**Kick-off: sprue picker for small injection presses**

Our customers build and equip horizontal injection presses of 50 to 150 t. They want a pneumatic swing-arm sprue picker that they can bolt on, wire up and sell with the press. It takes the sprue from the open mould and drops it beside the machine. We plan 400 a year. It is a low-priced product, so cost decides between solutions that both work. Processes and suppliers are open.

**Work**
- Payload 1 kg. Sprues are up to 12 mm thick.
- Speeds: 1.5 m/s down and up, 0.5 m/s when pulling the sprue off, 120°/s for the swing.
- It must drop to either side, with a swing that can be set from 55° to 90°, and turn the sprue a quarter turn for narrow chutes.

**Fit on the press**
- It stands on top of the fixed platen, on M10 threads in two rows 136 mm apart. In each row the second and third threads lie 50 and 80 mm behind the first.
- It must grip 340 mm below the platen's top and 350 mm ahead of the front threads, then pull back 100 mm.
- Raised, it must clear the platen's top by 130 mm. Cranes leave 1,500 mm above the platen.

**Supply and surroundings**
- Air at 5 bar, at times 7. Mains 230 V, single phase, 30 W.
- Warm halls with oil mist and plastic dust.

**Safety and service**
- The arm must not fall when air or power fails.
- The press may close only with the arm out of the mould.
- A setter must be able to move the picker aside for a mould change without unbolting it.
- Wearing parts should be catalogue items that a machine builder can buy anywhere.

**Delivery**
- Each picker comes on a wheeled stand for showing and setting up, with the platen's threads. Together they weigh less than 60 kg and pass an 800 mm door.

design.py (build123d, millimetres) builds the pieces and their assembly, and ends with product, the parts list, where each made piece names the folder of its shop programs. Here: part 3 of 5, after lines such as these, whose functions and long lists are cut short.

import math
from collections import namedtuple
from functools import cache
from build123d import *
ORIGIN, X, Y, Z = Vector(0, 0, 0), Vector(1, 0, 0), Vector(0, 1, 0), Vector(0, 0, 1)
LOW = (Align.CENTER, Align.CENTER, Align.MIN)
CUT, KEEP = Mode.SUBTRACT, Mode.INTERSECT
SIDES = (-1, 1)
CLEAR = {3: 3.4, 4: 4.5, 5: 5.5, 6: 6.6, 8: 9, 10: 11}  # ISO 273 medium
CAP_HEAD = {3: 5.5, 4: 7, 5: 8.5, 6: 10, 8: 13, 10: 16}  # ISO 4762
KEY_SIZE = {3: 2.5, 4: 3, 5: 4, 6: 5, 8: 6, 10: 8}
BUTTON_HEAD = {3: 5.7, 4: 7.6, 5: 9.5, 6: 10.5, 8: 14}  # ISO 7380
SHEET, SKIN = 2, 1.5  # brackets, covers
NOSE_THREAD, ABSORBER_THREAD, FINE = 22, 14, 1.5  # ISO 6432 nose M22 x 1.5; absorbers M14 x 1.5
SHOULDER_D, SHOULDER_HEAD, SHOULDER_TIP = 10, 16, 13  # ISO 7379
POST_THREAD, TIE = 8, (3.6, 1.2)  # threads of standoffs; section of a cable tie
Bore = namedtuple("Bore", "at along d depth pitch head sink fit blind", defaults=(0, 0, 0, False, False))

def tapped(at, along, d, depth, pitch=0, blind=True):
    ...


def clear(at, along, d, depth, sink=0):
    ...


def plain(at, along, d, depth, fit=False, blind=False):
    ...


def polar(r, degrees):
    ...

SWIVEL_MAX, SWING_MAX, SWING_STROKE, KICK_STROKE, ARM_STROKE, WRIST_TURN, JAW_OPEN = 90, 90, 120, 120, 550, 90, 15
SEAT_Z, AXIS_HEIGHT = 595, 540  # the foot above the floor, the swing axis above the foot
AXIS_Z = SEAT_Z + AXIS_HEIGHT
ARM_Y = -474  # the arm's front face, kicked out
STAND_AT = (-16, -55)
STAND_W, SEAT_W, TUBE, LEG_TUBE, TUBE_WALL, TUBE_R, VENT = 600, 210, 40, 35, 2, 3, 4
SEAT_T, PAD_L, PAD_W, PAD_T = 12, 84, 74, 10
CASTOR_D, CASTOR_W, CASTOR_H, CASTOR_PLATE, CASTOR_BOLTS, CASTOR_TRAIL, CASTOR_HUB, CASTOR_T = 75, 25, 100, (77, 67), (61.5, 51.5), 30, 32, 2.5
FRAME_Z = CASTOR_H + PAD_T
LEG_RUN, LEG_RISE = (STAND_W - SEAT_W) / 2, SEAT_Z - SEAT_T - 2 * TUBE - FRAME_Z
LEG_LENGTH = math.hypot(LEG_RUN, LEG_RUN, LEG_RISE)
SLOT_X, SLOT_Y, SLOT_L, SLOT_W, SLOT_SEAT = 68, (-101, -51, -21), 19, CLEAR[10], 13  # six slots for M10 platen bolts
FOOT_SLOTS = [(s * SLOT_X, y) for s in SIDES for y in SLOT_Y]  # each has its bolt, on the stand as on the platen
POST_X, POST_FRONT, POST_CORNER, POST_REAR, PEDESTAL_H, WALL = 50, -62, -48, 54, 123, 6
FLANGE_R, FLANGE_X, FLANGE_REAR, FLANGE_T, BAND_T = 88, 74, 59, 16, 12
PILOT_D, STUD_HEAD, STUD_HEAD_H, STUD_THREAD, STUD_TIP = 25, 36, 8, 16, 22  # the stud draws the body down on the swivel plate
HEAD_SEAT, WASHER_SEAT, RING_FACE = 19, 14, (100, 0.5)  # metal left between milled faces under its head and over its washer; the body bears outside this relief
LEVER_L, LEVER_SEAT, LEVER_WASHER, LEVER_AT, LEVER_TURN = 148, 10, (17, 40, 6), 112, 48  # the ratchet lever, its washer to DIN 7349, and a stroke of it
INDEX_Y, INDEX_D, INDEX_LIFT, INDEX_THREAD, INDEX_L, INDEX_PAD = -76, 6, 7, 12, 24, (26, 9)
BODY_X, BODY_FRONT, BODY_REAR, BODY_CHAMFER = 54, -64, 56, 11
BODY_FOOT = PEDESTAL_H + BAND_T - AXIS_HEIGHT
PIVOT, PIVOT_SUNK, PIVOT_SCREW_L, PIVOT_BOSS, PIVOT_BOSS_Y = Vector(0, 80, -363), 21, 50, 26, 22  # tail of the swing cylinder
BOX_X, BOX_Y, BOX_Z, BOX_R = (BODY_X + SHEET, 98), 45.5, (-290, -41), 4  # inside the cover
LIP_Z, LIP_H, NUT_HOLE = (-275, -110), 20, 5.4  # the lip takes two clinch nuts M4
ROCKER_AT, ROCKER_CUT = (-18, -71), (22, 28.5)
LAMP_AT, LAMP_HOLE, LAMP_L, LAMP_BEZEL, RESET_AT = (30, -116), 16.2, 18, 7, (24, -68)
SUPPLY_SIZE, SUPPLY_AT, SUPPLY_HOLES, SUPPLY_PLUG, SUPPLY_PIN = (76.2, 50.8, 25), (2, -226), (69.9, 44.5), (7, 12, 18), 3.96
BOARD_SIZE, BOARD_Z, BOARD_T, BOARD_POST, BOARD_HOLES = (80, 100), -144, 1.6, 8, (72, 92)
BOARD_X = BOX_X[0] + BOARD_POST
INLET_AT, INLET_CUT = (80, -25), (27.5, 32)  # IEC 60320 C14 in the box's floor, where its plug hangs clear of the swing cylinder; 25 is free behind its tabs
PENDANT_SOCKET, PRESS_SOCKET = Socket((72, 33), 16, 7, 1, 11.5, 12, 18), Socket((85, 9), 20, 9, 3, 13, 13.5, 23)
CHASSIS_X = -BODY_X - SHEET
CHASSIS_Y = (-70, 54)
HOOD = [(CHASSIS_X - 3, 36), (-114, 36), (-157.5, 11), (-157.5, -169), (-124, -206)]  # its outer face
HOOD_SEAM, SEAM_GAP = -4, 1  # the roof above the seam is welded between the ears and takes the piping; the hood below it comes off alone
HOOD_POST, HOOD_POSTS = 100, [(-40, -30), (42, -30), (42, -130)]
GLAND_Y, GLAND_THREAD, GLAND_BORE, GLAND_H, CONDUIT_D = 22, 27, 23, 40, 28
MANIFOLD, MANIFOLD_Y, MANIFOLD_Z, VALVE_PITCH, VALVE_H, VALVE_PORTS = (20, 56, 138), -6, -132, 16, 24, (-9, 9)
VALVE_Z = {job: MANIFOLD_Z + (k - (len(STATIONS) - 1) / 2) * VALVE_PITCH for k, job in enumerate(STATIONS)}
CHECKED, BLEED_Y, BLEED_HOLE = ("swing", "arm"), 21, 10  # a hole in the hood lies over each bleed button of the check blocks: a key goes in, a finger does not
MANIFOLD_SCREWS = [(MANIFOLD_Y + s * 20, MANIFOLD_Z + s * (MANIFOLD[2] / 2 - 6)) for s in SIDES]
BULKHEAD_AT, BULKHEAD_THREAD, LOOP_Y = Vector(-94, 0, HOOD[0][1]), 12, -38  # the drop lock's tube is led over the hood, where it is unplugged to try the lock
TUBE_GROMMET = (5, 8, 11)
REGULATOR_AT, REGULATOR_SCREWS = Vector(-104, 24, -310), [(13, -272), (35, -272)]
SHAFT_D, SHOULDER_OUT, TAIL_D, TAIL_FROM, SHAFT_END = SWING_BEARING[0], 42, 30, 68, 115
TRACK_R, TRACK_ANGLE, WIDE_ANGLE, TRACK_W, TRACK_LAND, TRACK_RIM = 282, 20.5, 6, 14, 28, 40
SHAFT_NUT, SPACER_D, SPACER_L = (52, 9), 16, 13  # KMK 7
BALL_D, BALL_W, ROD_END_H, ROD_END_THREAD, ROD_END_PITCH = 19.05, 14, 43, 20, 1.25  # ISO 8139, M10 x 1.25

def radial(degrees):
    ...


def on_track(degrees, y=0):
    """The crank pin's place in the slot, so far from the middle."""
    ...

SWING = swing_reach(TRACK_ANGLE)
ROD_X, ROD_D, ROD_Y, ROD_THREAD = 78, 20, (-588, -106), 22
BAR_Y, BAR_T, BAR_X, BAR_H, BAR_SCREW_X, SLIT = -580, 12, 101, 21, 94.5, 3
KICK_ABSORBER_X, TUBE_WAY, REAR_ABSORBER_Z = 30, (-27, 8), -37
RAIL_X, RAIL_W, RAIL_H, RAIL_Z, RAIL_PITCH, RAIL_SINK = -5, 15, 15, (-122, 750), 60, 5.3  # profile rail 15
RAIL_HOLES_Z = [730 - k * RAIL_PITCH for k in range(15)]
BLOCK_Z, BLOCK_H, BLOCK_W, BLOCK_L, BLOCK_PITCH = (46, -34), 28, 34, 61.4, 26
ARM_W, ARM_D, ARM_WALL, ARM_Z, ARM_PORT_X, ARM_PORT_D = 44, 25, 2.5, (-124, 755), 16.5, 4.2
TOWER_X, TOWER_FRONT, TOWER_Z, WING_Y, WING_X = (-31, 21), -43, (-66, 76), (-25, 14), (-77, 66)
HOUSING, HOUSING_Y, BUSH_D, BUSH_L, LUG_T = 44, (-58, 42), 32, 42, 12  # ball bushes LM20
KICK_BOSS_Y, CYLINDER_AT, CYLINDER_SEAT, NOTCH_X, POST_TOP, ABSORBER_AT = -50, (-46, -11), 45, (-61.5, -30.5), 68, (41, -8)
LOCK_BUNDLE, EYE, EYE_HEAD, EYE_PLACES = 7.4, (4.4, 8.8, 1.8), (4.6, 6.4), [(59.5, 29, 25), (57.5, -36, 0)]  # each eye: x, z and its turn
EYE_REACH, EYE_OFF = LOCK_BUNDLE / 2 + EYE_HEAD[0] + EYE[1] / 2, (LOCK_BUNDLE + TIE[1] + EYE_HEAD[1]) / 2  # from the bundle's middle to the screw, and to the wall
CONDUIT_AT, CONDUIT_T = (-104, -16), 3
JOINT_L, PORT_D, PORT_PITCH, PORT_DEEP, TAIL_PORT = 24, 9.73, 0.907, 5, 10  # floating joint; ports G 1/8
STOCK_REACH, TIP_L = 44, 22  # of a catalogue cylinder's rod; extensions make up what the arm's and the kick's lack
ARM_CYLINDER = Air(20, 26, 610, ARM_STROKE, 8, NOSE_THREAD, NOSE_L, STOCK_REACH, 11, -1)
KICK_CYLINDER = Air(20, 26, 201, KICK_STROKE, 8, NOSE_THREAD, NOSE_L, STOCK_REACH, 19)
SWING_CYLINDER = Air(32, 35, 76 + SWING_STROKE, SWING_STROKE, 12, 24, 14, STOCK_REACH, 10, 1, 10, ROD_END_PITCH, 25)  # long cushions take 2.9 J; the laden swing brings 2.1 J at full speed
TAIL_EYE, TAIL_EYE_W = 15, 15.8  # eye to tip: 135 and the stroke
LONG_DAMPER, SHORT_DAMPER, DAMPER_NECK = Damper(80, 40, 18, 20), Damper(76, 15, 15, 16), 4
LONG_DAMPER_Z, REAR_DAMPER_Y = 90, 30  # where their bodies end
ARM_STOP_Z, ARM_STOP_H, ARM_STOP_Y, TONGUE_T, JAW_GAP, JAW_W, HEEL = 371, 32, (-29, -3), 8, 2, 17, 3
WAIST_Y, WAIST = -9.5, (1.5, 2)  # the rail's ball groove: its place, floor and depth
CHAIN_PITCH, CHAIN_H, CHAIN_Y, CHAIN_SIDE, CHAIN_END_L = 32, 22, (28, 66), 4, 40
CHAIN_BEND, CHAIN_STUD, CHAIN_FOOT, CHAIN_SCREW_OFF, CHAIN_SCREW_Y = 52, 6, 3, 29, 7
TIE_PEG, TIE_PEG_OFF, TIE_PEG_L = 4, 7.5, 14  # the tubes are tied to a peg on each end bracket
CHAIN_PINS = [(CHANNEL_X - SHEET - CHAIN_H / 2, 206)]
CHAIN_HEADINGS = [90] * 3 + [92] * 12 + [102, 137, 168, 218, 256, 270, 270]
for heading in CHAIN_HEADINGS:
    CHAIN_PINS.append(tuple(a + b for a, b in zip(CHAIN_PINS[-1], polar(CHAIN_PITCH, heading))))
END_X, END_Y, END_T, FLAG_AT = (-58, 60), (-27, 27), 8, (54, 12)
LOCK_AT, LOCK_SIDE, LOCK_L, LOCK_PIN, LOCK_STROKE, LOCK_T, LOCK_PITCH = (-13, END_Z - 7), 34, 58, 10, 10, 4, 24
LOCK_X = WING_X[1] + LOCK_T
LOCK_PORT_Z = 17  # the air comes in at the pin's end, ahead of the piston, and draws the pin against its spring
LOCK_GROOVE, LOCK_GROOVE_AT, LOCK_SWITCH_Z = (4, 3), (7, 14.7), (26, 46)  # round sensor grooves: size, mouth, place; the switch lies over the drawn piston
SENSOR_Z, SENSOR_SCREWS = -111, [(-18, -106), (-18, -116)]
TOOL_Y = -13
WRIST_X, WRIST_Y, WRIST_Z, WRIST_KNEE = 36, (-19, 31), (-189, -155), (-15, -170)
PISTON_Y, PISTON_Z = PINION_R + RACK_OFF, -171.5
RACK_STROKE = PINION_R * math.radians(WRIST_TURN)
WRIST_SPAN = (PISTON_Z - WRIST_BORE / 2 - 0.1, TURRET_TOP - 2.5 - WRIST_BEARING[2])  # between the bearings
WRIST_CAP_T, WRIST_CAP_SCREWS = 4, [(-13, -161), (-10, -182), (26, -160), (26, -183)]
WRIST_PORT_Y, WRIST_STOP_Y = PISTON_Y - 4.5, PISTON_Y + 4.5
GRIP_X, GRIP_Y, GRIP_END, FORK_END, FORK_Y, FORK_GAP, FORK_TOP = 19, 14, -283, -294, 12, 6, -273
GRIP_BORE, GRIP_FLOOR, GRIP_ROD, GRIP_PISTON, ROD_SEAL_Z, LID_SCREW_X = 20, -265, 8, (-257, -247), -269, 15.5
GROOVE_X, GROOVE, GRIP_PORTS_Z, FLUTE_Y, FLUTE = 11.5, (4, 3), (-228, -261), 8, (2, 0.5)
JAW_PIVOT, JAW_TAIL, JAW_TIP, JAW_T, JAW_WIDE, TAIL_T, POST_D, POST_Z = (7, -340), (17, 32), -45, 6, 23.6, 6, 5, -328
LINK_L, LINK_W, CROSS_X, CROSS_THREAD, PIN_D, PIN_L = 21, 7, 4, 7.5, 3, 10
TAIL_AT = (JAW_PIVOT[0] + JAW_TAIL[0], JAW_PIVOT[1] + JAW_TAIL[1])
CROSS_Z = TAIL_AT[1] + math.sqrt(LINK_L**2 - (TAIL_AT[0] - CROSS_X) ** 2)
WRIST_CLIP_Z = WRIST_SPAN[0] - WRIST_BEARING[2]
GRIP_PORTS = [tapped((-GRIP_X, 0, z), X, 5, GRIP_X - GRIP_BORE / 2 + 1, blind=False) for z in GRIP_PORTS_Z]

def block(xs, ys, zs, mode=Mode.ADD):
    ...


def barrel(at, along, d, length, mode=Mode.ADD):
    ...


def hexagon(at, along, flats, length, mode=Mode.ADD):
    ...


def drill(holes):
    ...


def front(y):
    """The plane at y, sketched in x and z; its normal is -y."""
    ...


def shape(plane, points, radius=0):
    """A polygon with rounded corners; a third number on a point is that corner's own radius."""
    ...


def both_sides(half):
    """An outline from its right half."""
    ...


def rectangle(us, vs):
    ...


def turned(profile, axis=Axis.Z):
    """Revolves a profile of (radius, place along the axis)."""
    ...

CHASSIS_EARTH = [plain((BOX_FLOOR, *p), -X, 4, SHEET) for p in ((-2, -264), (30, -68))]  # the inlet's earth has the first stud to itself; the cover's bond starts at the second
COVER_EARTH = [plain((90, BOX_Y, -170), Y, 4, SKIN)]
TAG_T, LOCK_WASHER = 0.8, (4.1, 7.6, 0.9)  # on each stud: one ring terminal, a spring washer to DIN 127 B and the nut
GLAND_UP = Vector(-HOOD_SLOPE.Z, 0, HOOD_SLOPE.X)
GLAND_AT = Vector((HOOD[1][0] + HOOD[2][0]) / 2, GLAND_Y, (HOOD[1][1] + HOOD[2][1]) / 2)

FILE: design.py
LOOP_AT = GLAND_AT + Y * (LOOP_Y - GLAND_Y)


def hood_sheet(play, *corners):
    """Bent to these corners of its outer face, between the ears."""
    y0, y1 = CHASSIS_Y[0] + SHEET + play, CHASSIS_Y[1] - SHEET - play
    with BuildSketch(front(y0)) as section:
        with BuildLine():
            FilletPolyline(*corners, radius=2 * SKIN)
            offset(amount=SKIN, side=Side.LEFT)
        make_face()
    extrude(section.sketch, amount=y1 - y0, dir=Y)


def make_valve_roof():
    with BuildPart() as roof:
        hood_sheet(0, *HOOD[:3], (HOOD[2][0], HOOD_SEAM))
        drill([plain(GLAND_AT, -GLAND_UP, GLAND_THREAD + 0.5, SKIN), plain(BULKHEAD_AT, -Z, BULKHEAD_THREAD + 0.5, SKIN), plain(LOOP_AT, -GLAND_UP, TUBE_GROMMET[1], SKIN)])
    return roof.part


def make_valve_hood():
    x = HOOD[2][0]
    with BuildPart() as hood:
        hood_sheet(0.5, (x, HOOD_SEAM - SEAM_GAP), *HOOD[3:])
        drill([clear((x, *p), X, 6, SKIN) for p in HOOD_POSTS])
        drill([plain((x, MANIFOLD_Y + s * BLEED_Y, VALVE_Z[job]), X, BLEED_HOLE, SKIN) for job in CHECKED for s in SIDES])
    return hood.part


# ---- Standard parts
@cache
def make_cap_screw(d, length):
    with BuildPart() as screw:
        barrel(ORIGIN, Z, CAP_HEAD[d], d)
        barrel(ORIGIN, -Z, d, length)
        chamfer(screw.edges().group_by(Axis.Z)[-1] + screw.edges().group_by(Axis.Z)[0], d / 10)
        hexagon(Z * d, -Z, KEY_SIZE[d], 0.55 * d, CUT)
    return screw.part


@cache
def make_button_screw(d, length):
    r, h = BUTTON_HEAD[d] / 2, 0.55 * d
    with BuildPart() as screw:
        with BuildSketch(Plane.XZ):
            with BuildLine():
                Polyline((0.4 * d, h), (0, h), (0, -length), (0.4 * d, -length), (d / 2, 0.1 * d - length), (d / 2, 0), (r, 0), (r, 0.15 * h))
                RadiusArc((0.4 * d, h), (r, 0.15 * h), 1.2 * d)
            make_face()
        revolve()
        hexagon(Z * h, -Z, 0.6 * d, 0.35 * d, CUT)
    return screw.part


@cache
def make_set_screw(d, length):
    with BuildPart() as screw:
        barrel(ORIGIN, -Z, d, length)
        chamfer(screw.edges().group_by(Axis.Z)[0], 0.075 * d)
        hexagon(ORIGIN, -Z, d / 2, 0.6 * d, CUT)
    return screw.part


def make_shoulder_screw(length):
    with BuildPart() as screw:
        turned([(0, -SHOULDER_TIP), (3.3, -SHOULDER_TIP), (4, 0.7 - SHOULDER_TIP), (4, -2.8), (3.1, -2.8), (3.1, 0), (SHOULDER_D / 2 - 0.01, 0), (SHOULDER_D / 2 - 0.01, length),
                (SHOULDER_HEAD / 2, length), (SHOULDER_HEAD / 2, length + 6.4), (SHOULDER_HEAD / 2 - 0.6, length + 7), (0, length + 7)])
        hexagon(Z * (length + 7), -Z, 5, 4.2, CUT)
    return screw.part


@cache
def make_nut(d, flats, height, collar=0):
    bevel = 0.05 * flats
    with BuildPart() as nut:
        hexagon(ORIGIN, Z, flats, height)
        revolve(shape(Plane.XZ, [(0, 0), (flats / 2, 0), (0.6 * flats, bevel), (0.6 * flats, height - bevel), (flats / 2, height), (0, height)]), mode=KEEP)
        if collar:
            barrel(Z * height, Z, flats - 1, collar)
        barrel(ORIGIN, Z, d, height + collar, CUT)
    return nut.part


@cache
def make_ring(bore, outside, width):
    """A washer, a clinch standoff or a ring of a bearing."""
    with BuildPart() as ring:
        barrel(ORIGIN, Z, outside, width)
        barrel(ORIGIN, Z, bore, width, CUT)
    return ring.part


def make_spring_washer(bore, outside, t):
    """Pressed flat."""
    with BuildPart() as washer:
        add(make_ring(bore, outside, t))
        with Locations(Location((outside / 2, 0, t / 2), (30, 0, 0))):
            Box(outside / 2, 0.3, 4 * t, mode=CUT)
    return washer.part


def make_inner_ring(bore, outside, width, raceway=0):
    shoulder, half = bore / 2 + (outside - bore) / 6 - 0.03, width / 5 + 0.03
    groove = [(shoulder, width / 2 - half), (shoulder - raceway, width / 2 - half), (shoulder - raceway, width / 2 + half), (shoulder, width / 2 + half)]
    with BuildPart() as ring:
        turned([(bore / 2, 0), (shoulder, 0), *groove * bool(raceway), (shoulder, width), (bore / 2, width)])
    return ring.part


def make_outer_ring(bore, outside, width, raceway=0):
    """With its seals, which lie back from the faces, and its row of balls, which runs in the inner ring's raceway."""
    inner, land, half = bore / 2 + (outside - bore) / 6, outside / 2 - (outside - bore) / 7, width / 5
    balls = [(inner, width / 2 + half), (inner - raceway, width / 2 + half), (inner - raceway, width / 2 - half), (inner, width / 2 - half)]
    with BuildPart() as ring:
        turned([(land, 0), (outside / 2, 0), (outside / 2, width), (land, width), (land, width - 0.3), (inner, width - 0.3), *balls * bool(raceway), (inner, 0.3), (land, 0.3)])
    return ring.part


@cache
def make_dowel(d, length):
    with BuildPart() as pin:
        barrel(ORIGIN, Z, d, length)
        chamfer(pin.edges().filter_by(GeomType.CIRCLE), 0.06 * d)
    return pin.part


@cache
def make_o_ring(bore, cord):
    with BuildPart() as ring:
        Torus((bore + cord) / 2, cord / 2)
    return ring.part


def make_circlip(root, thickness, back, lug):
    with BuildPart() as clip:
        with BuildSketch():
            Circle(root / 2)
            with Locations((0, 0.2 * back)):
                Circle(root / 2 - 0.8 * back, mode=CUT)
            with PolarLocations(root / 2 - lug / 2, 2, 70, 40, endpoint=True):
                Circle(lug / 2 - 0.1)
                Circle(lug / 6, mode=CUT)
            Polygon((0, 0), polar(root, 78), polar(root, 102), align=None, mode=CUT)
        extrude(amount=thickness)
    return clip.part


def make_key(width, height, length):
    with BuildPart() as key:
        with BuildSketch():
            SlotOverall(length, width, rotation=90)
        extrude(amount=height)
    return key.part


def make_shaft_nut():
    outside, width = SHAFT_NUT
    with BuildPart() as nut:
        turned([(SHAFT_D / 2, 0), (outside / 2 - 4, 0), (outside / 2, 2), (outside / 2, width), (SHAFT_D / 2, width)])
        with PolarLocations(outside / 2, 4):
            Box(4, 5, 2 * width, mode=CUT)
    return nut.part


def make_standoff(d, flats, length, stud=0):
    with BuildPart() as post:
        hexagon(ORIGIN, Z, flats, length)
        barrel(Z * length, -Z, d, POST_THREAD, CUT)
        if stud:
            barrel(ORIGIN, -Z, d, stud)
        else:
            barrel(ORIGIN, Z, d, POST_THREAD, CUT)
    return post.part


# ---- Castor, clamping lever, index plunger, rod end
def make_castor_plate():
    with BuildPart() as plate:
        with BuildSketch():
            RectangleRounded(*CASTOR_PLATE, 6)
            with GridLocations(*CASTOR_BOLTS, 2, 2):
                Circle(4.1, mode=CUT)
        extrude(amount=-CASTOR_T)
        turned([(0, -CASTOR_T), (18, -CASTOR_T), (23, -7), (5, -7), (5, -14.1), (7.5, -14.1), (5, -16.5), (0, -16.5)])
    return plate.part


CASTOR_AXLE = Vector(-CASTOR_TRAIL, 0, CASTOR_D / 2 - CASTOR_H)
CASTOR_RIVET, CASTOR_CROWN = CASTOR_AXLE + Vector(-15, 0, 43), -11.5


def make_castor_fork():
    half = CASTOR_HUB / 2
    with BuildPart() as fork:
        with BuildSketch(Plane.XZ):
            with Locations((CASTOR_AXLE.X, CASTOR_AXLE.Z)):
                Circle(10)
            with Locations((CASTOR_RIVET.X, CASTOR_RIVET.Z)):
                Circle(5)
            with Locations((0, CASTOR_CROWN - 4.5)):
                Rectangle(50, 9)
            make_hull()
        extrude(amount=half + CASTOR_T, both=True)
        block((-80, 80), (-half, half), (-CASTOR_H, CASTOR_CROWN - CASTOR_T), CUT)
        block((-80, -25), (-half, half), (-CASTOR_H, 0), CUT)
        turned([(0, CASTOR_CROWN), (25, CASTOR_CROWN), (23, -7), (0, -7)])
        barrel(CASTOR_AXLE - Y * half, Y, 8, CASTOR_HUB)
        barrel(ORIGIN, -Z, 10.1, 15, CUT)
        with Locations(CASTOR_RIVET):  # the brake pedal
            add(extrude(shape(Plane.XZ, [(4, 3), (-14, 0), (-45, -6), (-45, -8.5), (-14, -3), (4, -4)], 1), amount=half, both=True, mode=Mode.PRIVATE))
        for s in SIDES:
            hexagon(CASTOR_AXLE + Y * s * (half + CASTOR_T), Y * s, 13, 5)
    return fork.part


def make_castor_wheel():
    r, w, hub = CASTOR_D / 2, CASTOR_W / 2, CASTOR_HUB / 2 - 0.2
    half = [(4.05, hub), (9, hub), (9, 5), (25, 5), (25, w - 1), (28.5, w), (r, w, 4)]
    with BuildPart() as wheel:
        turned(half + [(p[0], -p[1], *p[2:]) for p in half[::-1]], Axis.Y)
    return wheel.part


def make_lever_insert():
    """Toothed, with a hexagon socket by which it is run on while the lever is lifted."""
    r = STUD_THREAD / 2
    with BuildPart() as insert:
        turned([(r, 0), (15, 0), (15, LEVER_SEAT), (12, LEVER_SEAT), (12, 40), (0, 40), (0, STUD_TIP + 4), (r, STUD_TIP + 4)])
        hexagon(Z * 40, -Z, 6, 6, CUT)
    return insert.part


def make_lever():
    ball, level = 18.5, 26
    with BuildPart() as lever:
        turned([(0, LEVER_SEAT), (22.5, LEVER_SEAT, 1), (20, 42, 3), (0, 42)])
        barrel(Z * level, X, 14, LEVER_L - ball)
        with Locations((LEVER_L - ball, 0, level)):
            Sphere(ball)
        barrel(Z * LEVER_SEAT, Z, 24.1, 42, CUT)
    return lever.part


def make_index_body():
    with BuildPart() as body:
        hexagon(ORIGIN, Z, 14, 5)
        barrel(ORIGIN, -Z, INDEX_THREAD, INDEX_L)
        barrel(Z * 5, -Z, 4.1, 5, CUT)
        barrel(ORIGIN, -Z, INDEX_D + 0.05, INDEX_L, CUT)
    return body.part


def make_index_pin():
    with BuildPart() as pin:
        barrel(Z * -INDEX_LIFT, -Z, INDEX_D - 0.04, INDEX_L)
        barrel(Z * -INDEX_LIFT, Z, 4, INDEX_LIFT + 5)
        barrel(Z * 5, Z, 6, 5)
        with Locations((0, -12, 7.5)):
            Torus(12, 1)
    return pin.part


def make_rod_end():
    with BuildPart() as body:
        barrel(Y * -5.25, Y, 26, 10.5)
        fillet(body.edges().filter_by(GeomType.CIRCLE), 1.5)
        barrel(Z * -ROD_END_H, Z, 15, ROD_END_H - 11)
        hexagon(Z * -ROD_END_H, Z, 17, 6.5)
        barrel(Z * -ROD_END_H, Z, 10, ROD_END_THREAD, CUT)
        Sphere(BALL_D / 2 + 0.03, mode=CUT)
    return body.part


def make_rod_end_ball():
    with BuildPart() as ball:
        Sphere(BALL_D / 2)
        Box(BALL_D, BALL_W, BALL_D, mode=KEEP)
        barrel(Y * -BALL_W, Y, 10, 2 * BALL_W, CUT)
    return ball.part


# ---- Guides
def rail_section(z, play=0):
    (floor, depth), w = WAIST, RAIL_W / 2 + play
    groove = [(w, WAIST_Y + floor + 0.9), (w - depth, WAIST_Y + floor / 2), (w - depth, WAIST_Y - floor / 2), (w, WAIST_Y - floor - 0.9)]
    return shape(Plane.XY.offset(z), both_sides([(w, play), *groove, (w, 0.7 - RAIL_H - play), (w - 0.7, -RAIL_H - play)]))


RAIL_SCREWS = [Bore(Vector(0, -RAIL_H, z), Y, CLEAR[4], RAIL_H, head=7.5, sink=RAIL_SINK) for z in RAIL_HOLES_Z]
BLOCK_THREADS = [tapped((a * BLOCK_PITCH / 2, -BLOCK_H, b * BLOCK_PITCH / 2), Y, 4, 5, blind=False) for a in SIDES for b in SIDES]


def make_rail():
    with BuildPart() as rail:
        extrude(rail_section(RAIL_Z[0]), amount=RAIL_Z[1] - RAIL_Z[0])
        drill(RAIL_SCREWS)
    return rail.part


def make_rail_block():
    with BuildPart() as runner:
        block((-BLOCK_W / 2, BLOCK_W / 2), (-BLOCK_H, -4.3), (-19.7, 19.7))
        block((0.5 - BLOCK_W / 2, BLOCK_W / 2 - 0.5), (1 - BLOCK_H, -4.3), (-BLOCK_L / 2, BLOCK_L / 2))
        barrel((0, -22, BLOCK_L / 2), Z, 5, 6)  # grease nipple
        extrude(rail_section(0, 0.05), amount=BLOCK_L, both=True, mode=CUT)
        drill(BLOCK_THREADS)
    return runner.part


def make_ball_bush():
    with BuildPart() as bush:
        add(make_ring(ROD_D + 0.04, BUSH_D - 0.01, BUSH_L))
        for z in (5.75, BUSH_L - 7.35):
            with Locations((0, 0, z)):
                add(make_ring(BUSH_D - 1.5, BUSH_D, 1.6), mode=CUT)
    return bush.part


# ---- Air cylinders and their fittings; the rod points along z, the ports along y
def ports(c):
    return [Bore(Vector(0, s * c.outside / 2, -z), Y * -s, PORT_D, PORT_DEEP, PORT_PITCH) for z, s in ((c.port, c.side), (c.length - TAIL_PORT, 1))]


def chamber(c):
    cap = max(8, c.cushion - 5)  # beyond its port
    return TAIL_PORT + cap - c.length, -c.port - cap


def make_cylinder(c, eye=False):
    (z0, z1), r = chamber(c), c.outside / 2
    seam = lambda z: [(r, z - 0.5), (r - 0.4, z), (r, z + 0.5)]
    with BuildPart() as body:
        turned([(0, -c.length), (r - 1, -c.length), (r, 1 - c.length), *seam(z0), *seam(z1), (r, -0.5), (r - 0.5, 0), (c.nose / 2, 0), (c.nose / 2, c.nose_l - 1), (c.nose / 2 - 1, c.nose_l),
                (c.rod / 2 + 0.05, c.nose_l), (c.rod / 2 + 0.05, z1), (c.bore / 2, z1), (c.bore / 2, z0), (0, z0)])
        for s in SIDES:  # spanner flats on the tail cap
            block((s * (r - 1), s * c.outside), (-r, r), (-c.length, TAIL_PORT + 4 - c.length), CUT)
        drill(ports(c))
        for z in (z0 - 7, z1 + 7) if c.cushion else ():  # the cushions' needles
            barrel((r, 0, z), -X, 6, 1, CUT)
            hexagon((r, 0, z), -X, 2.5, 3, CUT)
        if eye:
            pin = -c.length - TAIL_EYE
            extrude(shape(Plane.XZ, [(-11, -c.length), (-11, pin - 11, 10.9), (11, pin - 11, 10.9), (11, -c.length)]), amount=TAIL_EYE_W / 2, both=True)
            barrel((0, -r, pin), Y, SHOULDER_D + 0.04, 2 * r, CUT)
    return body.part


def make_piston_rod(c):
    """Fully in."""
    z0, z1 = chamber(c)
    with BuildPart() as rod:
        turned([(0, z0), (c.bore / 2 - 0.05, z0), (c.bore / 2 - 0.05, z1 - c.stroke), (c.tip / 2, z1 - c.stroke), (c.tip / 2, c.reach - 0.8), (c.tip / 2 - 0.8, c.reach), (0, c.reach)])
        barrel(Z * z0, Z, c.rod, c.reach - TIP_L - z0)
    return rod.part


def make_floating_joint():
    with BuildPart() as joint:
        barrel(ORIGIN, -Z, 8, END_T)
        hexagon(ORIGIN, Z, 13, 5)
        barrel(Z * 5, Z, 18, 11)
        hexagon(Z * 16, Z, 13, JOINT_L - 16)
        barrel(Z * JOINT_L, -Z, 8, JOINT_L / 2 + 1, CUT)
    return joint.part


# Fittings: thread, its length, hexagon, its height, body, height and reach of the outlet, tube, a throttle's needle
Fitting = namedtuple("Fitting", "thread thread_l flats flats_h body rise reach tube needle", defaults=(0,))
THROTTLE, ELBOW = Fitting(PORT_D, PORT_DEEP - 0.5, 12, 5, 13, 13, 24, 6, 4), Fitting(5, 4, 8, 4, 10.5, 12, 18.5, 4)
WRIST_THROTTLE, BULKHEAD = ELBOW._replace(needle=3), Fitting(BULKHEAD_THREAD, 14, 14, 4, 12, 14, 21, 4)


def make_fitting_stud(f):
    top, n = f.rise + f.body / 2, f.needle
    with BuildPart() as stud:
        barrel(ORIGIN, -Z, f.thread, f.thread_l)
        hexagon(ORIGIN, Z, f.flats, f.flats_h)
        barrel(ORIGIN, Z, f.body - 6, top if n else f.rise - 4)
        if n:  # the needle, its lock nut and its knob
            hexagon(Z * top, Z, 2.5 * n, n)
            barrel(Z * top, Z, n, 3.5 * n)
            barrel(Z * (top + 1.25 * n), Z, 2.25 * n, n / 2)
            barrel(Z * (top + 2.5 * n), Z, 1.75 * n, 1.25 * n)
            barrel(Z * f.rise, X, 2.5, f.body, CUT)
        barrel(Z * -f.thread_l, Z, 2.5, f.thread_l + f.rise, CUT)
        if f is BULKHEAD:
            barrel(Z * -f.thread_l, Z, f.tube + 0.2, f.thread_l, CUT)
    return stud.part


def make_fitting_body(f):
    with BuildPart() as body:
        barrel(Z * f.flats_h, Z, f.body, f.rise + f.body / 2 - f.flats_h)
        barrel(Z * f.rise, X, f.tube + 5.5, f.reach - 2)
        barrel(Z * f.rise, X, f.tube + 4, f.reach)
        barrel(Z * f.flats_h, Z, f.body - 6, f.rise + f.body if f.needle else f.rise - 4 - f.flats_h, CUT)
        barrel(Z * f.flats_h, Z, 2.5, f.rise - f.flats_h, CUT)
        barrel(Z * f.rise, X, 2.5, f.reach, CUT)
        barrel((f.reach, 0, f.rise), -X, f.tube + 0.2, 14, CUT)
    return body.part


def make_reed_switch():
    """On its band round the swing cylinder."""
    r = SWING_CYLINDER.outside / 2
    with BuildPart() as switch:
        add(make_ring(2 * r, 2 * r + 1.2, 8))
        block((r, r + 8), (-4, 4), (-8, 16))
    return switch.part


def make_groove_switch():
    """Slid along its slot, it is set to close only when the jaws shut on nothing."""
    with BuildPart() as switch:
        block((0.05 - GROOVE[0] / 2, GROOVE[0] / 2 - 0.05), (0, GROOVE[1]), (-1, 11))
        block((-3.5, 3.5), (-2, 0), (-14, 11))
        with BuildSketch(front(0)):
            with Locations((0, -7)):
                SlotOverall(CLEAR[3] + 6, CLEAR[3], rotation=90)
        extrude(amount=2, mode=CUT)
    return switch.part


def make_absorber(a):
    """Its front end lies on z = 0."""
    with BuildPart() as body:
        turned([(0, -a.length), (5.5, -a.length), (5.5, 6 - a.length), (ABSORBER_THREAD / 2, 7 - a.length), (ABSORBER_THREAD / 2, -1), (6, 0), (2.05, 0), (2.05, -10), (5, -10), (5, -15 - a.stroke), (0, -15 - a.stroke)])
    return body.part


def make_plunger(a):
    """Fully in."""
    with BuildPart() as plunger:
        turned([(0, -15 - a.stroke), (4.95, -15 - a.stroke), (4.95, -10 - a.stroke), (2, -10 - a.stroke), (2, DAMPER_NECK), (0, DAMPER_NECK)])
    return plunger.part


def make_plunger_collar(a):
    with BuildPart() as collar:
        barrel(Z * DAMPER_NECK, Z, a.cap, 0.4 * a.cap_l)
    return collar.part


def make_plunger_cap(a):
    with BuildPart() as cap:
        barrel(Z * (DAMPER_NECK + a.cap_l), -Z, a.cap, 0.6 * a.cap_l)
        fillet(cap.edges().group_by(Axis.Z)[-1], 2)
    return cap.part


LOCK_THREADS = [tapped((a * LOCK_PITCH / 2, b * LOCK_PITCH / 2, 0), Z, 4, 10, blind=False) for a in SIDES for b in SIDES]  # two of them are used
LOCK_PORT = [tapped((0, LOCK_SIDE / 2, LOCK_PORT_Z), -Y, 5, 5, blind=False)]


def make_lock_cylinder():
    with BuildPart() as body:
        with BuildSketch() as section:
            Rectangle(LOCK_SIDE, LOCK_SIDE)
            chamfer(section.vertices(), 2)
            with Locations((-LOCK_SIDE / 2, 0), (LOCK_SIDE / 2, 0)):
                Rectangle(6, 5, mode=CUT)
            with GridLocations(2 * LOCK_GROOVE_AT[0], 2 * LOCK_GROOVE_AT[1], 2, 2):
                Circle(LOCK_GROOVE[0] / 2, mode=CUT)
            with GridLocations(2 * LOCK_GROOVE_AT[0], LOCK_SIDE, 2, 2):
                Rectangle(LOCK_GROOVE[1], LOCK_GROOVE[0], mode=CUT)
        extrude(amount=LOCK_L)
        barrel(ORIGIN, Z, LOCK_PIN + 0.1, LOCK_L, CUT)
        barrel(Z * 20, Z, 20, 8 + LOCK_STROKE, CUT)
        barrel(Z * LOCK_L, -Z, 21, 2, CUT)
        drill(LOCK_THREADS + LOCK_PORT + [plain(h.at + Z * LOCK_L, -Z, 6.5, 6) for h in LOCK_THREADS])
    return body.part


def make_lock_switch():
    """Its own set screw jams it in the groove."""
    z0, z1 = LOCK_SWITCH_Z
    with BuildPart() as switch:
        barrel(Z * z0, Z, LOCK_GROOVE[0], z1 - z0)
        block((0.1 - LOCK_GROOVE[1] / 2, LOCK_GROOVE[1] / 2 - 0.1), (0, LOCK_SIDE / 2 - LOCK_GROOVE_AT[1]), LOCK_SWITCH_Z)
    return switch.part


def make_lock_pin():
    """Out, under the arm's end plate."""
    r, tip = LOCK_PIN / 2, END_X[1] + 2 - LOCK_STROKE - LOCK_X
    with BuildPart() as pin:
        turned([(0, tip), (r - 1, tip), (r, tip + 1), (r, 20), (9.95, 20), (9.95, 28), (r, 28), (r, LOCK_L + 8), (3, LOCK_L + 8), (3, LOCK_L + 15), (0, LOCK_L + 15)])
    return pin.part


def make_lock_knob():
    z = LOCK_L + 8
    with BuildPart() as knob:
        turned([(0, z + 7), (3, z + 7), (3, z), (6, z), (5.5, z + 7, 3), (10.5, z + 9, 1), (10.5, z + 12, 1.5), (0, z + 13)])
    return knob.part


def make_proximity_switch():
    """On the lock bracket, in the carriage's coordinates."""
    with BuildPart() as switch:
        block((LOCK_X, LOCK_X + 8), (SENSOR_SCREWS[0][0] - 5, FLAG_AT[1] - 9), (SENSOR_Z - 9, SENSOR_Z + 9))
        drill([clear((LOCK_X + 8, *p), -X, 3, 8) for p in SENSOR_SCREWS])
    return switch.part


def make_proximity_head():
    with BuildPart() as head:
        block((LOCK_X, LOCK_X + 16), (FLAG_AT[1] - 9, FLAG_AT[1] + 9), (SENSOR_Z - 9, SENSOR_Z + 9))
        barrel((LOCK_X, FLAG_AT[1], SENSOR_Z), -X, 12, 9)
    return head.part


# ---- Drag chain 15 x 30, R38: a link runs along x from its eye to its studs, bends toward +y and is z wide
LINK_HALF, CHAIN_W = CHAIN_H / 2 - 0.3, CHAIN_Y[1] - CHAIN_Y[0]


def chain_cheeks(eye, stud):
    """The side plates; an end without a pin is square."""
    h, w, relief = LINK_HALF, CHAIN_W / 2, LINK_HALF * math.tan(math.radians(CHAIN_BEND / 2)) + 0.2
    start = [(relief, h), (0.2, 0), (0.2, -h)] if eye else [(CHAIN_PITCH - CHAIN_END_L, h), (CHAIN_PITCH - CHAIN_END_L, -h)]
    end = [(CHAIN_PITCH - 0.2, -h), (CHAIN_PITCH - 0.2, 0), (CHAIN_PITCH - relief, h)] if stud else [(CHAIN_END_L, -h), (CHAIN_END_L, h)]
    for s in SIDES:
        inner, out = s * (w - CHAIN_SIDE), Z * s
        extrude(shape(Plane.XY.offset(inner), start + end), amount=CHAIN_SIDE, dir=out)
        if eye:
            barrel(Z * inner, out, CHAIN_H, CHAIN_SIDE / 2 + 0.1, CUT)
            barrel(Z * s * w, -out, 2 * h, CHAIN_SIDE / 2 - 0.1)
            barrel(Z * inner, out, CHAIN_STUD + 0.2, CHAIN_SIDE, CUT)
        if stud:
            barrel((CHAIN_PITCH, 0, s * w), -out, CHAIN_H, CHAIN_SIDE / 2 + 0.1, CUT)
            barrel((CHAIN_PITCH, 0, inner), out, 2 * h, CHAIN_SIDE / 2 - 0.1)
            barrel((CHAIN_PITCH, 0, inner), out, CHAIN_STUD, CHAIN_SIDE - 0.3)


def make_chain_link():
    inside = CHAIN_W / 2 - CHAIN_SIDE
    with BuildPart() as link:
        chain_cheeks(True, True)
        block((0.6, CHAIN_PITCH - 0.6), (-LINK_HALF, 2 - LINK_HALF), (0.2 - inside, inside - 0.2))  # the closed back
        for s in SIDES:
            block((12, CHAIN_PITCH - 12), (s * LINK_HALF, s * (LINK_HALF - 2)), (-inside, inside))
    return link.part


def make_chain_end(moving):
    """The fixed end is screwed down by its back, the moving end by its inner side."""
    s, inside = 1 if moving else -1, CHAIN_W / 2 - CHAIN_SIDE
    screw = CHAIN_SCREW_OFF if moving else CHAIN_PITCH - CHAIN_SCREW_OFF
    with BuildPart() as end:
        chain_cheeks(moving, not moving)
        block((screw - 10, screw + 10), (s * CHAIN_H / 2, s * (CHAIN_H / 2 - CHAIN_FOOT)), (-inside, inside))
        root, tip = screw + 6 * s, screw + (10 + TIE_PEG_L) * s
        barrel((root, s * TIE_PEG_OFF, 0), X * s, TIE_PEG, abs(tip - root))
        block((tip, tip - 2 * s), (s * TIE_PEG_OFF, s * (TIE_PEG_OFF + TIE_PEG / 2 + 0.5)), (-TIE_PEG, TIE_PEG))
        drill([clear((screw, s * CHAIN_H / 2, t * CHAIN_SCREW_Y), Y * -s, 4, CHAIN_FOOT) for t in SIDES])
    return end.part


def make_gland():
    with BuildPart() as gland:
        barrel(ORIGIN, -Z, GLAND_THREAD, 10)
        hexagon(ORIGIN, Z, 34, 7)
        turned([(0, 7), (16, 7), (16, 12), (19, 12), (19, 28), (17, 30), (16.5, GLAND_H), (0, GLAND_H)])
        with Locations((0, 0, 20)):
            with PolarLocations(19, 8):
                Box(2, 3, 14)
        barrel(Z * -10, Z, GLAND_BORE, GLAND_H, CUT)
        barrel(Z * GLAND_H, -Z, CONDUIT_D + 0.5, GLAND_H - 14, CUT)
    return gland.part


@cache
def make_cable_tie(*bundle):
    """Drawn round (x, y, d) circles; its head lies on the last."""
    x, y, d = bundle[-1]
    with BuildSketch() as held:
        for *at, size in bundle:
            with Locations(tuple(at)):
                Circle(size / 2)
        for (x0, y0, d0), (x1, y1, d1) in zip(bundle, bundle[1:]):
            way = math.degrees(math.atan2(y1 - y0, x1 - x0))
            spread = math.degrees(math.acos((d0 - d1) / 2 / math.hypot(x1 - x0, y1 - y0)))
            Polygon(*[Vector(*c[:2]) + Vector(*polar(c[2] / 2, way + s * spread)) for c, s in (((x0, y0, d0), -1), ((x1, y1, d1), -1), ((x1, y1, d1), 1), ((x0, y0, d0), 1))], align=None)
    with BuildPart() as tie:
        with BuildSketch():
            offset(held.sketch, amount=TIE[1])
            with Locations((x, y + d / 2 + 2.5)):
                Rectangle(6, 4.5)
            add(held.sketch, mode=CUT)
        extrude(amount=TIE[0] / 2, both=True)
    return tie.part

def make_eye_tie():
    """Its bundle runs along z, and its eye lies on a wall toward +y."""
    (hole, width, t), r = EYE, LOCK_BUNDLE / 2
    with BuildPart() as tie:
        with Locations(Z * -TIE[0] / 2):
            add(make_ring(LOCK_BUNDLE, LOCK_BUNDLE + 2 * TIE[1], TIE[0]))
        block((r, r + EYE_HEAD[0]), (EYE_OFF - EYE_HEAD[1], EYE_OFF), (-width / 2, width / 2))
        block((r, EYE_REACH), (EYE_OFF - t, EYE_OFF), (-width / 2, width / 2))
        barrel((EYE_REACH, EYE_OFF, 0), -Y, width, t)
        barrel((EYE_REACH, EYE_OFF, 0), -Y, hole, t, CUT)
    return tie.part


# ---- Valve island and filter regulator, the manifold in the body's coordinates
VALVE_X, VALVE_HALF = CHASSIS_X - MANIFOLD[0], (VALVE_PITCH - 1) / 2
NIPPLE_L, CHECK_T, COIL_L, GAUGE_PORT = 12, 14, 26, [Bore(Y * -20, Y, PORT_D, 8, PORT_PITCH)]


def make_manifold():
    y, (z0, z1) = MANIFOLD_Y, (MANIFOLD_Z + s * MANIFOLD[2] / 2 for s in SIDES)
    x = CHASSIS_X - MANIFOLD[0] / 2
    with BuildPart() as manifold:
        block((CHASSIS_X, VALVE_X), (y - MANIFOLD[1] / 2, y + MANIFOLD[1] / 2), (z0, z1))
        barrel((x, y, z0), -Z, 14, NIPPLE_L)  # the supply
        barrel((x, y, z0), -Z, 8.2, NIPPLE_L, CUT)
        for s in SIDES:
            barrel((x, y + s * 18, z0), -Z, 13, 22)  # silencers
        drill([clear((VALVE_X, *p), X, 4, MANIFOLD[0]) for p in MANIFOLD_SCREWS])
    return manifold.part


def make_valve(tube=0, outlets=2):
    """With push-in ports for this tube, or without any."""
    with BuildPart() as valve:
        block((0, -VALVE_H), (-MANIFOLD[1] / 2, MANIFOLD[1] / 2), (-VALVE_HALF, VALVE_HALF))
        for y in VALVE_PORTS[:outlets] if tube else ():
            hexagon((-VALVE_H, y, 0), -X, tube + 6, NIPPLE_L)
            barrel((-VALVE_H, y, 0), -X, tube + 0.2, NIPPLE_L, CUT)
    return valve.part


def make_check_block():
    """Two pilot-operated check valves on a valve's ports: without air they shut both ends of the cylinder, until their buttons vent it."""
    with BuildPart() as check:
        block((-VALVE_H, -VALVE_H - CHECK_T), (-MANIFOLD[1] / 2, MANIFOLD[1] / 2), (-VALVE_HALF, VALVE_HALF))
        for s, y in zip(SIDES, VALVE_PORTS):
            barrel((-VALVE_H - CHECK_T, y, 0), X, THROTTLE.tube + 0.2, NIPPLE_L, CUT)
            barrel((-VALVE_H - CHECK_T, s * BLEED_Y, 0), -X, 7, 2)
    return check.part


def make_valve_coil():
    with BuildPart() as coil:
        extrude(shape(front(0), rectangle((-VALVE_H + 1, -1), (-VALVE_HALF, VALVE_HALF)), 2), amount=COIL_L / 2, both=True)
    return coil.part


def make_regulator():
    """With its bracket, knob and fittings; about the middle of its body."""
    wall, (y, z) = -BODY_X - REGULATOR_AT.X, (REGULATOR_AT.Y, REGULATOR_AT.Z)
    with BuildPart() as unit:
        extrude(shape(Plane.XY.offset(-18), rectangle((-20, 20), (-20, 20)), 5), amount=36)
        block((-18, wall), (-20, 20), (18, 20))
        block((wall - SHEET, wall), (-20, 20), (18, 46))
        turned([(0, 20), (17, 20), (17, 26), (14, 27), (13, 58, 3), (0, 58)])
        barrel(Z * -18, Z, 34, 6, CUT)
        drill(GAUGE_PORT)
        for way in (-X, Y):
            barrel(way * 20, way, 14, NIPPLE_L)
            barrel(way * 20, way, 8.2, NIPPLE_L, CUT)
        drill([clear((wall, p[0] - y, p[1] - z), -X, 5, SHEET) for p in REGULATOR_SCREWS])
    return unit.part


def make_regulator_bowl():
    with BuildPart() as bowl:
        turned([(15, -12), (17, -12), (17, -72, 12), (4, -72), (4, -86), (0, -86), (0, -70), (15, -70, 10)])
    return bowl.part


def make_regulator_gauge():
    with BuildPart() as gauge:
        turned([(0, -12), (PORT_D / 2, -12), (PORT_D / 2, -30), (20, -30, 3), (20, -52), (18, -52), (18, -50), (0, -50)], Axis.Y)
    return gauge.part


# ---- Electrics of the control box
PLUG_X = SUPPLY_SIZE[0] / 2 - SUPPLY_PLUG[0] / 2
TERMINALS = {pole: Vector(end * PLUG_X, side * SUPPLY_PIN, SUPPLY_PLUG[2]) for pole, end, side in (("L", -1, 1), ("N", -1, -1), ("24V", 1, 1), ("0V", 1, -1))}


def make_supply():
    """With its two keyed plugs on; the mains end is toward -x."""
    length, width, height = SUPPLY_SIZE
    with BuildPart() as supply:
        with BuildSketch():
            Rectangle(length, width)
            with GridLocations(*SUPPLY_HOLES, 2, 2):
                Circle(1.6, mode=CUT)
        extrude(amount=BOARD_T)
        with GridLocations(2 * PLUG_X, 0, 2, 1):
            Box(*SUPPLY_PLUG, align=LOW)
        with Locations((7.5, 2)):  # the transformer's winding and core
            Box(15, 28, height - 2, align=LOW)
            Box(21, 15, height, align=LOW)
        with Locations((-20.5, -10)):  # the filter's choke
            Box(10, 12, 18, align=LOW)
        for x, y, d, top in ((-12, 10, 13, 23.5), (23.5, 8.5, 8.5, 19), (23.5, -8.5, 8.5, 19)):  # capacitors
            barrel((x, y, 0), Z, d, top)
    return supply.part


ROCKER_TABS = [Vector(x, y, -26) for x in (0, 10) for y in (-5.5, 5.5)]
INLET_TABS = {"L": Vector(-7, 3, -32), "N": Vector(7, 3, -32), "PE": Vector(0, 7, -32)}


def tabs(tips, length):
    for p in tips:
        block((p.X - 0.4, p.X + 0.4), (p.Y - 3.15, p.Y + 3.15), (p.Z, p.Z + length))


def snaps(half, panel):
    for s in SIDES:
        extrude(shape(Plane.XZ, [(s * (half - 0.5), -panel - 0.05), (s * (half + 0.6), -panel - 0.05), (s * (half - 0.5), -panel - 8)]), amount=4, both=True)


def make_rocker_housing():
    width, length = ROCKER_CUT
    with BuildPart() as housing:
        extrude(shape(Plane.XY, rectangle((-15.5, 15.5), (-12.5, 12.5)), 1), amount=2.2)
        block((0.15 - length / 2, length / 2 - 0.15), (0.15 - width / 2, width / 2 - 0.15), (-17, 0))
        snaps(length / 2, SKIN)
        tabs(ROCKER_TABS, 9)
        block((-13, 13), (-10, 10), (-2, 3), CUT)
    return housing.part


def make_rocker():
    with BuildPart() as rocker:
        extrude(shape(Plane.XZ, [(-12.9, -2), (12.9, -2), (12.5, 6), (0, 2.6), (-12.9, 2.6)]), amount=9.9, both=True)
    return rocker.part


def make_lamp():
    with BuildPart() as lamp:
        turned([(0, -LAMP_L), (8, -LAMP_L), (8, 0), (9, 0), (9, LAMP_BEZEL - 0.7), (8.3, LAMP_BEZEL), (6.5, LAMP_BEZEL), (6.5, -2), (0, -2)])
    return lamp.part


def make_lamp_lens():
    with BuildPart() as lens:
        turned([(0, -2), (6.5, -2), (6.5, LAMP_BEZEL + 3, 3), (0, LAMP_BEZEL + 3)])
    return lens.part


def make_inlet():
    width, height = INLET_CUT
    with BuildPart() as inlet:
        extrude(shape(Plane.XY, rectangle((-15.5, 15.5), (-18, 18)), 2), amount=3)
        extrude(shape(Plane.XY, rectangle((0.2 - width / 2, width / 2 - 0.2), (0.2 - height / 2, height / 2 - 0.2)), 2), amount=-24)
        extrude(shape(Plane.XY.offset(3), both_sides([(12.3, -3.3), (12.3, 8.3), (7.3, 13.3)])), amount=-16.5, mode=CUT)
        for p in INLET_TABS.values():
            block((p.X - 1, p.X + 1), (p.Y - 2, p.Y + 2), (-14, 1.5))
        block((-12, 12), (-14, -6), (2, 3), CUT)  # the fuse drawer
        snaps(width / 2, SHEET)
        tabs(INLET_TABS.values(), 8)
    return inlet.part


def make_socket(s):
    r = s.d / 2
    with BuildPart() as socket:
        turned([(0, -s.back), (r - 3, -s.back), (r - 3, 5 - s.back), (r, 5 - s.back), (r, -2.5), (1.2 * r, -2.5), (1.2 * r, 0), (r, 0), (r, s.front), (r - 1.5, s.front), (r - 1.5, 2), (0, 2)])
        for radius, count in ((r - 4, s.ring), (2 * (s.middle > 1), s.middle)):
            with PolarLocations(radius, count):
                Cylinder(0.5, 9, align=LOW)
    return socket.part


def make_grommet(sizes, panel):
    bore, hole, lips = (d / 2 for d in sizes)
    with BuildPart() as grommet:
        turned([(bore, 2, 0.4), (lips, 2, 0.8), (lips, 0), (hole, 0), (hole, -panel), (lips, -panel), (lips, -panel - 2, 0.8), (bore, -panel - 2, 0.4)])
    return grommet.part


def make_clinch_nut():
    with BuildPart() as nut:
        turned([(2, -0.9), (NUT_HOLE / 2, -0.9), (NUT_HOLE / 2, 0), (3.95, 0), (3.95, 2), (2, 2)])
    return nut.part


def make_earth_stud():
    with BuildPart() as stud:
        turned([(0, 0), (2, 0), (2, 7.5), (1.55, 8), (0, 8)])
    return stud.part


def make_earth_tag():
    with BuildPart() as tag:
        with BuildSketch():
            SlotCenterPoint((4, 0), (8, 0), 8)
            Circle(2.15, mode=CUT)
        extrude(amount=TAG_T)
        barrel((7, 0, 2), X, 4, 7)
    return tag.part


# ---- Where things stand
def aim(at, z, x=None):
    return (Plane(at, x_dir=x, z_dir=z) if x is not None else Plane(at, z_dir=z)).location


def point(frame, *xyz):
    return (frame * Pos(Vector(*xyz))).position


def toward(frame, *xyz):
    return (point(frame, *xyz) - frame.position).normalized()


def seats(frame, holes, lift=0):
    """Where the screws of these holes stand."""
    return [frame * aim(h.at + h.along * (h.sink - lift), -h.along) for h in holes]


STAND, FOOT, BAND, BODY = Pos(*STAND_AT, 0), Pos(0, 0, SEAT_Z), Pos(0, 0, SEAT_Z + PEDESTAL_H), Pos(0, 0, AXIS_Z)
SWUNG = BODY * Rot(0, -SWING, 0)
CARRIAGE = SWUNG * Pos(0, ARM_Y, 0)
TOOL = CARRIAGE * Pos(0, TOOL_Y, 0)
U, W = toward(SWUNG, X), toward(SWUNG, Z)  # across the kick frame, and up the arm
QUARTERS = [Rot(0, 0, 90 * k) for k in range(4)]
LEG_FOOT = Location((-(STAND_W - TUBE) / 2, -(STAND_W - TUBE) / 2, FRAME_Z + TUBE), (-1, 1, 0), math.degrees(math.acos(LEG_RISE / LEG_LENGTH)))
PADS = [STAND * Pos(a * (STAND_W - PAD_L) / 2, b * (STAND_W - PAD_W) / 2, CASTOR_H) for a in SIDES for b in SIDES]
FORKS = [pad * Rot(0, 0, 90) for pad in PADS]
FOOT_SEATS = [FOOT * Pos(x, y, SLOT_SEAT) for x, y in FOOT_SLOTS]
LEVER = BAND * aim(Z * -(WASHER_SEAT + LEVER_WASHER[2]), -Z, Vector(*polar(1, LEVER_AT)))
INDEX = BODY * Pos(0, INDEX_Y, BODY_FOOT + FLANGE_T + INDEX_PAD[1]) * Rot(0, 0, -45)
BEAMS = [SWUNG, SWUNG * Rot(0, 180, 0)]
BAR = SWUNG * Pos(0, BAR_Y, 0)
KICK_SET = 16  # the stroke that the kick stop is set to
KICK_STOP = SWUNG * Pos(ROD_X, ARM_Y + REAR_DAMPER_Y + DAMPER_NECK + SHORT_DAMPER.cap_l + KICK_SET, 0)
ARM_STOP = CARRIAGE * Pos(RAIL_X, 0, ARM_STOP_Z)
STOP_TRAVEL = ARM_STROKE - (ARM_STOP_Z - TONGUE_T / 2 - LONG_DAMPER_Z - DAMPER_NECK - LONG_DAMPER.cap_l)  # up to the full stroke
LYING, LAST_LINK = 3, len(CHAIN_HEADINGS)  # so many links always lie in the channel, and the last on the hanger
LINK_PINS = {k: k - 1 if k <= LYING else k for k in range(1, LAST_LINK)}


def chain_bends(headings):
    return [b - a for a, b in zip(headings[:1] + headings, headings + headings[-1:])]


def chain_turns(travel):
    """How far each link of the drag chain has turned when the arm has gone down so far: the bend runs along the chain."""
    shift, lean = travel / 2 / CHAIN_PITCH, 0
    for _ in range(30):
        headings = CHAIN_HEADINGS[:LYING]
        for k in range(LYING, len(CHAIN_HEADINGS)):
            whole, part = divmod(max(k + shift, LYING), 1)
            a, b = (CHAIN_HEADINGS[min(int(whole) + n, len(CHAIN_HEADINGS) - 1)] for n in (0, 1))
            headings.append(a + (b - a) * part + (lean if a < 100 else 0))
        x, z = (sum(polar(CHAIN_PITCH, h)[n] for h in headings) - CHAIN_PINS[-1][n] + CHAIN_PINS[0][n] for n in (0, 1))
        shift, lean = shift + (z + travel) / 2 / CHAIN_PITCH, lean + math.degrees(x / 12 / CHAIN_PITCH)
    return {f"link {k}": chain_bends(headings)[pin] - chain_bends(CHAIN_HEADINGS)[pin] for k, pin in LINK_PINS.items()}


CRANK_PIN = point(Rot(0, -SWING, 0), on_track(TRACK_ANGLE, PIVOT.Y))
DRIVE_LEAN, MOST_LEAN = (CRANK_PIN - PIVOT).get_angle(Z), math.degrees(math.asin(on_track(TRACK_ANGLE).length / -PIVOT.Z))
DRIVE = BODY * Pos(PIVOT) * Rot(0, DRIVE_LEAN, 0) * Pos(0, 0, TAIL_EYE + SWING_CYLINDER.length)
ROD_END = BODY * Pos(CRANK_PIN) * Rot(0, DRIVE_LEAN, 0)
REEDS = [DRIVE * Pos(0, 0, z) * Rot(0, 0, 180) for z in (chamber(SWING_CYLINDER)[0] + 12, chamber(SWING_CYLINDER)[1] - 12)]
KICKER = BAR * aim(ORIGIN, Y, -X)
LIFTER = CARRIAGE * aim((*CYLINDER_AT, CYLINDER_SEAT), -Z, X)
LOCK = CARRIAGE * aim((LOCK_X, *LOCK_AT), X, Y)
LOCK_SWITCH = LOCK * Pos(*LOCK_GROOVE_AT, 0)
EYE_TIES = [CARRIAGE * aim((x, WING_Y[0] - EYE_OFF, z), radial(turn + 90), radial(turn)) * Pos(-EYE_REACH, 0, 0) for x, z, turn in EYE_PLACES]
ANVIL = 8
FRONT_DAMPER = SWUNG * aim((KICK_ABSORBER_X, ARM_Y + KICK_BOSS_Y - DAMPER_NECK - SHORT_DAMPER.cap_l, 0), Y, X)
REAR_DAMPER = CARRIAGE * aim((ROD_X, REAR_DAMPER_Y, REAR_ABSORBER_Z), Y, Z)
UP_DAMPER = CARRIAGE * aim((*ABSORBER_AT, ARM_Z[0] + ANVIL + DAMPER_NECK + LONG_DAMPER.cap_l), -Z, X)
DOWN_DAMPER = CARRIAGE * Pos(*ABSORBER_AT, LONG_DAMPER_Z)
SHORT_PLUNGERS = [FRONT_DAMPER, REAR_DAMPER * Pos(0, 0, SHORT_DAMPER.stroke)]
LONG_PLUNGERS = [DOWN_DAMPER * Pos(0, 0, LONG_DAMPER.stroke), UP_DAMPER]
GLANDS = [BODY * aim(GLAND_AT, GLAND_UP, Y), CARRIAGE * Pos(*CONDUIT_AT, POST_TOP + CONDUIT_T)]
CHAIN = [CARRIAGE * aim((x, sum(CHAIN_Y) / 2, z), -Y, radial(heading)) for (x, z), heading in zip(CHAIN_PINS, CHAIN_HEADINGS + CHAIN_HEADINGS[-1:])]
CHAIN_FOOT_AT = CHAIN[0] * Pos(-CHAIN_PITCH, 0, 0)
CHAIN_TIES = [end * aim(X * (x + s * (10 + TIE_PEG_L / 2)), X * s, Z) for end, x, s in ((CHAIN_FOOT_AT, CHAIN_PITCH - CHAIN_SCREW_OFF, -1), (CHAIN[-1], CHAIN_SCREW_OFF, 1))]
CAPS = [TOOL * Pos(WRIST_X, 0, 0), TOOL * Pos(-WRIST_X - WRIST_CAP_T, 0, 0)]
RACK = TOOL * aim((-RACK_STROKE / 2, PISTON_Y, PISTON_Z), -X, -Y)  # it turns the gripper's elbows toward the arm's back, where their tubes come from
WRIST_RINGS = [TOOL * Pos(0, 0, z) for z in (WRIST_SPAN[1], WRIST_CLIP_Z)]
HANDS = [TOOL, TOOL * Rot(0, 0, 180)]  # the right jaw's side, and the left's
TOGGLES = [hand * aim((CROSS_X, y, CROSS_Z), Y, Vector(TAIL_AT[0] - CROSS_X, 0, TAIL_AT[1] - CROSS_Z)) for hand in HANDS for y in (TAIL_T / 2 + 0.05, -TAIL_T / 2 - 0.05 - SHEET)]
GRIP_SWITCH = TOOL * Pos(-GROOVE_X, -GRIP_Y, GRIP_PISTON[1])
REGULATOR = BODY * Pos(REGULATOR_AT)
VALVES = {job: BODY * Pos(VALVE_X, MANIFOLD_Y, z) for job, z in VALVE_Z.items()}
COILS = [valve * Pos(0, s * (MANIFOLD[1] + COIL_L) / 2, 0) for s, valve in [(1, VALVES["swing"]), *[(-1, v) for v in VALVES.values()]]]
SUPPLY = BODY * aim((BOARD_X, *SUPPLY_AT), X, Y)
BOARD = BODY * aim((BOARD_X, 0, BOARD_Z), X, Y)
PANEL_X = BOX_X[1] + SKIN
ROCKER, LAMP = BODY * aim((PANEL_X, *ROCKER_AT), X, Z), BODY * aim((PANEL_X, *LAMP_AT), X, Z)
INLET = BODY * aim((*INLET_AT, BOX_Z[0]), -Z, X)
SOCKETS = {s: BODY * aim((*s.at, BOX_Z[0] + SHEET), -Z, X) for s in (PENDANT_SOCKET, PRESS_SOCKET)}
EARTHS = [BODY * aim(h.at, -h.along, tail) for h, tail in zip(CHASSIS_EARTH + COVER_EARTH, (-Y, -Z, -Z))]


def fitted(frame, port, outlet):
    return frame * aim(port.at, -port.along, outlet)


THROTTLES = [*[fitted(DRIVE, p, way) for p, way in zip(ports(SWING_CYLINDER), (-Z, -X))], *[fitted(KICKER, p, way) for p, way in zip(ports(KICK_CYLINDER), (-Z, Z))],
             *[fitted(LIFTER, p, way) for p, way in zip(ports(ARM_CYLINDER), (-Z, Z))]]
WRIST_THROTTLES = [TOOL * aim((s * (WRIST_X + WRIST_CAP_T), WRIST_PORT_Y, PISTON_Z), X * s, Y + Z) for s in SIDES]
ELBOWS = [fitted(LOCK, LOCK_PORT[0], Z), *[fitted(TOOL, p, Y + Z) for p in GRIP_PORTS]]
HOOD_ELBOW = BODY * aim(BULKHEAD_AT, Z, -X - Y)

# ---- Tubes and cables: each is a list of (body, point, direction)
AIR, PILOT_AIR, LEAD, WIRE = THROTTLE.tube, ELBOW.tube, 3, 2
ON_BARREL = (ARM_CYLINDER.outside + AIR) / 2 + 0.1
ARM_TIES, KICK_TIES = (120, 225, 345, 452, 565), (-645, -700)
ARM_TUBE_AT = (CYLINDER_AT[0], CYLINDER_AT[1] - ON_BARREL)
KICK_TUBES_AT = [polar(ON_BARREL, degrees) for degrees in (118, 142)]
SWITCHES = ("swing home", "swing out", "grip", "arm up", "lock")
HEADERS = {"valves": (-13.5, 40), "sensors": (18, 40), "lamp": (34, 10), "supply": (27, -40), "press": (5, -40), "pendant": (-20, -40)}  # on the board


def bent(body, frame, radius, *corners):
    """Straight runs with bends of this radius between them."""
    p = [c if isinstance(c, Vector) else point(frame, *c) for c in corners]
    run = [(body, p[0], (p[1] - p[0]).normalized())]
    for a, b, c in zip(p, p[1:], p[2:]):
        into, out = (b - a).normalized(), (c - b).normalized()
        leg = radius * math.tan(math.radians(into.get_angle(out) / 2))
        run += [(body, b - into * leg, into), (body, b + out * leg, out)]
    return run + [(body, p[-1], (p[-1] - p[-2]).normalized())]


def via(body, frame, *points):
    """Points that a free length passes; three more numbers give its direction there."""
    return [(body, point(frame, *p[:3]), toward(frame, *p[3:]) if p[3:] else None) for p in points]


def into(body, fitting, f):
    return via(body, fitting, (f.reach + 1, 0, f.rise, -1, 0, 0), (f.reach - 12, 0, f.rise, -1, 0, 0))


def flowing(run):
    """Fills in the directions that are left open, and drops a point that repeats the one before."""
    run = [p for p, q in zip(run, [None] + run) if not q or (p[1] - q[1]).length > 1]
    even = lambda k: ((run[k][1] - run[k - 1][1]).normalized() + (run[k + 1][1] - run[k][1]).normalized()).normalized()
    return [(body, at, even(k) if way is None else way) for k, (body, at, way) in enumerate(run)]


def backward(run):
    return [(body, at, -way) for body, at, way in run[::-1]]


def abreast(run, across):
    """Gives each point of a run two axes across it, carried along without twist."""
    framed = []
    for body, at, way in flowing(run):
        across = (across - way * across.dot(way)).normalized()
        framed.append((body, at, way, across, way.cross(across)))
    return framed


def lane(framed, a, b):
    return [(body, at + first * a + second * b, way) for body, at, way, first, second in framed]


# The conduit is long enough for the full swing to either side, with the carriage kicked out
CONDUIT = [*via("body", GLANDS[0], (0, 0, 15, 0, 0, 1), (0, 0, GLAND_H, 0, 0, 1)), *via("body", BODY, (-285, -40, 178, -0.65, -0.75, 0.15)),
           *via("carriage", GLANDS[1], (2, 60, 194, 0, -0.85, -0.55), (0, 0, GLAND_H, 0, 0, -1), (0, 0, 15, 0, 0, -1))]
FRONT_LOOP = [(-98, -41, 37), (-76, -60, 32), (-44, -67, 29), (-14, -67, 25), (14, -64, 26), (58, -47, 38), (84, -19, 50), (103, 28, 76)]  # a tie at each point
TRUNK = [*via("body", GLANDS[0], (0, 0, -12, 0, 0, 1)), *CONDUIT, *via("carriage", GLANDS[1], (0, 0, -11, 0, 0, -1))]
